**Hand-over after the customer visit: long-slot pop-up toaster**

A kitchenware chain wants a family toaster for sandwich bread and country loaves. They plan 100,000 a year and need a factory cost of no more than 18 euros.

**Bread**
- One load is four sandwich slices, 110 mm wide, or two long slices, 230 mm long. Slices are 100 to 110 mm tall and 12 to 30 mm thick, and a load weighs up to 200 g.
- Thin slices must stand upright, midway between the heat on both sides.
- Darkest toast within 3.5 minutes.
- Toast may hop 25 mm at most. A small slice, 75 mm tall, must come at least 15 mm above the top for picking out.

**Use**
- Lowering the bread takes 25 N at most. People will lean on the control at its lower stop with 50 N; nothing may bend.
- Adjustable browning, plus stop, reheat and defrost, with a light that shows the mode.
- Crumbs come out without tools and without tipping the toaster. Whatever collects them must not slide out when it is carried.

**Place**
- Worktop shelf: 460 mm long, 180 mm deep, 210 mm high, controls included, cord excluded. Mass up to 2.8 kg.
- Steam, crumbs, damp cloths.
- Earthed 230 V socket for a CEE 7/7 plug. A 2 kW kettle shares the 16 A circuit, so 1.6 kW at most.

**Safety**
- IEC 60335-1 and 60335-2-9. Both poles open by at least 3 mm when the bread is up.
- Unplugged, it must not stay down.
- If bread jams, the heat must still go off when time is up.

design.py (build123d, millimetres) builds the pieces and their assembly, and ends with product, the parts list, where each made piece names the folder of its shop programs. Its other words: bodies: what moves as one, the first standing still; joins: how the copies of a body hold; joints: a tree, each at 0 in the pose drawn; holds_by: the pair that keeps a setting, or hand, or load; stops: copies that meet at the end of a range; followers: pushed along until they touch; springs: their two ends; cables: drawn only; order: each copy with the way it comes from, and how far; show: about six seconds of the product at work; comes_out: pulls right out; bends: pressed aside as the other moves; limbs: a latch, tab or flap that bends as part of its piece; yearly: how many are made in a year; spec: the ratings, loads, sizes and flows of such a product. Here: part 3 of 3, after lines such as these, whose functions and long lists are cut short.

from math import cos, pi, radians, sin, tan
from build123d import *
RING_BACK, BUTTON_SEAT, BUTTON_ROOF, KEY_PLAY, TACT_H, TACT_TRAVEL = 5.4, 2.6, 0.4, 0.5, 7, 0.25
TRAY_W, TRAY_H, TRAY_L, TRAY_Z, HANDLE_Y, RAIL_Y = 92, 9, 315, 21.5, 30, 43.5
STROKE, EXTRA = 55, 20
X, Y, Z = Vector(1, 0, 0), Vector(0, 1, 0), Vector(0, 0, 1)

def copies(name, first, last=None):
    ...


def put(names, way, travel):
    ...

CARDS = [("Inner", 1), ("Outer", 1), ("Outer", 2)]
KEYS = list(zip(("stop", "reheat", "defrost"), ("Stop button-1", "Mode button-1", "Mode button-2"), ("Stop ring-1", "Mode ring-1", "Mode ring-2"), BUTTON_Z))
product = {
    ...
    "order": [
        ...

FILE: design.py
        {"group": "fuse", "steps": [put("Thermal fuse-1", Z, 0), put("Fuse clip-1", Z, 25)]}, put("@fuse", X, 30), put("Fuse screw-1", X, 20), put("Splice-1", Z, 15),
        put("Spring slider-1", Y, 60), put("Guide rod-1", Z, 170), put("Rod clip-1", -Y, 40), put("Lift spring-1", Y, 40),  # the slider is held until the rod is through it
        put(["Damper tube-1", "Damper plunger-1"], X, 30), put("Damper screw-1", -Z, 20),

        # the wires are soldered or crimped on as their pieces go in
        {"group": "timer", "steps": [put("Timer board-1", Z, 0), put(["Potentiometer-1", "Potentiometer shaft-1"], X, 10), put("Relay-1", X, 10), put(copies("Zener", 2), X, 10)]},
        {"put": ["@timer"], "path": [[0, 0, 26], [45, 0, 0]]},
        *[{"group": name, "steps": [put(button, Z, 0), put(f"Button spring-{k}", Y, 15)]} for k, (name, button, *_) in enumerate(KEYS, 1)],  # face down, the spring over the stem
        {"group": "keys", "steps": [
            put("Button board-1", Z, 0), *[put([f"Tact switch-{k}", f"Tact plunger-{k}"], -Y, 10) for k in (1, 2, 3)], put(copies("LED", 3), -Y, 10),
            put("Button carrier-1", -Y, 30), put(copies("Board screw", 2), Y, 20)]},
        {"group": "cover", "steps": [
            put("Wrap-1", Z, 0), put(copies("Spring nut", 2) + copies("Stud clip", 2), -Z, 12),
            put([ring for _, _, ring, _ in KEYS], Y, 15), *[put(f"@{name}", Y, 15) for name, *_ in KEYS],
            {"put": ["@keys"], "path": [[0, 30, 0], [60, 0, 0]]}, put(copies("Carrier screw", 2), X, 20)]},
        put("@cover", Z, 190),  # the ribbon and the wrap's earth are then plugged in through the open end
        put("Control cap-1", X, 40), put("Plain cap-1", -X, 30), put(copies("Cap screw", 2), -X, 25), put(copies("Case screw", 4), -Z, 25), put(copies("Foot pad", 4), -Z, 15),
        put("Potentiometer nut-1", X, 20), put("Lever knob-1", X, 20), {"group": "dial", "steps": [put("Dial-1", Z, 0), put("Dial ring-1", -X, 10)]}, put("@dial", X, 20),
        {"group": "tray", "steps": [put("Crumb tray-1", Z, 0), put("Tray handle-1", -X, 15), put(copies("Handle screw", 2), X, 15)]},
        put("@tray", -X, TRAY_L + 5),
        put([*copies("Sandwich slice", 2), "Long slice-1"], Z, 90),
    ],
    "show": [
        {"move": {"browning": 80}, "seconds": 0.8}, {"move": {"lever": STROKE}, "seconds": 1.2}, {"light": True, "seconds": 1.4},
        {"move": {"stop": KEY_PLAY + TACT_TRAVEL}, "seconds": 0.2}, {"light": False, "move": {"stop": 0, "lever": 0}, "seconds": 0.4},
        {"move": {"extra lift": EXTRA}, "seconds": 0.6}, {"move": {"extra lift": 0}, "seconds": 0.4},
        {"move": {"tray": 90}, "seconds": 0.6}, {"move": {"tray": 0}, "seconds": 0.6},
    ],
    "spec": {"volts": 230, "watts": 1400, "ambient": 60, "hot": {f"{side} {part}-{k}": heat for side, k in CARDS for part, heat in (("element", 750), ("card", 450))}},
}
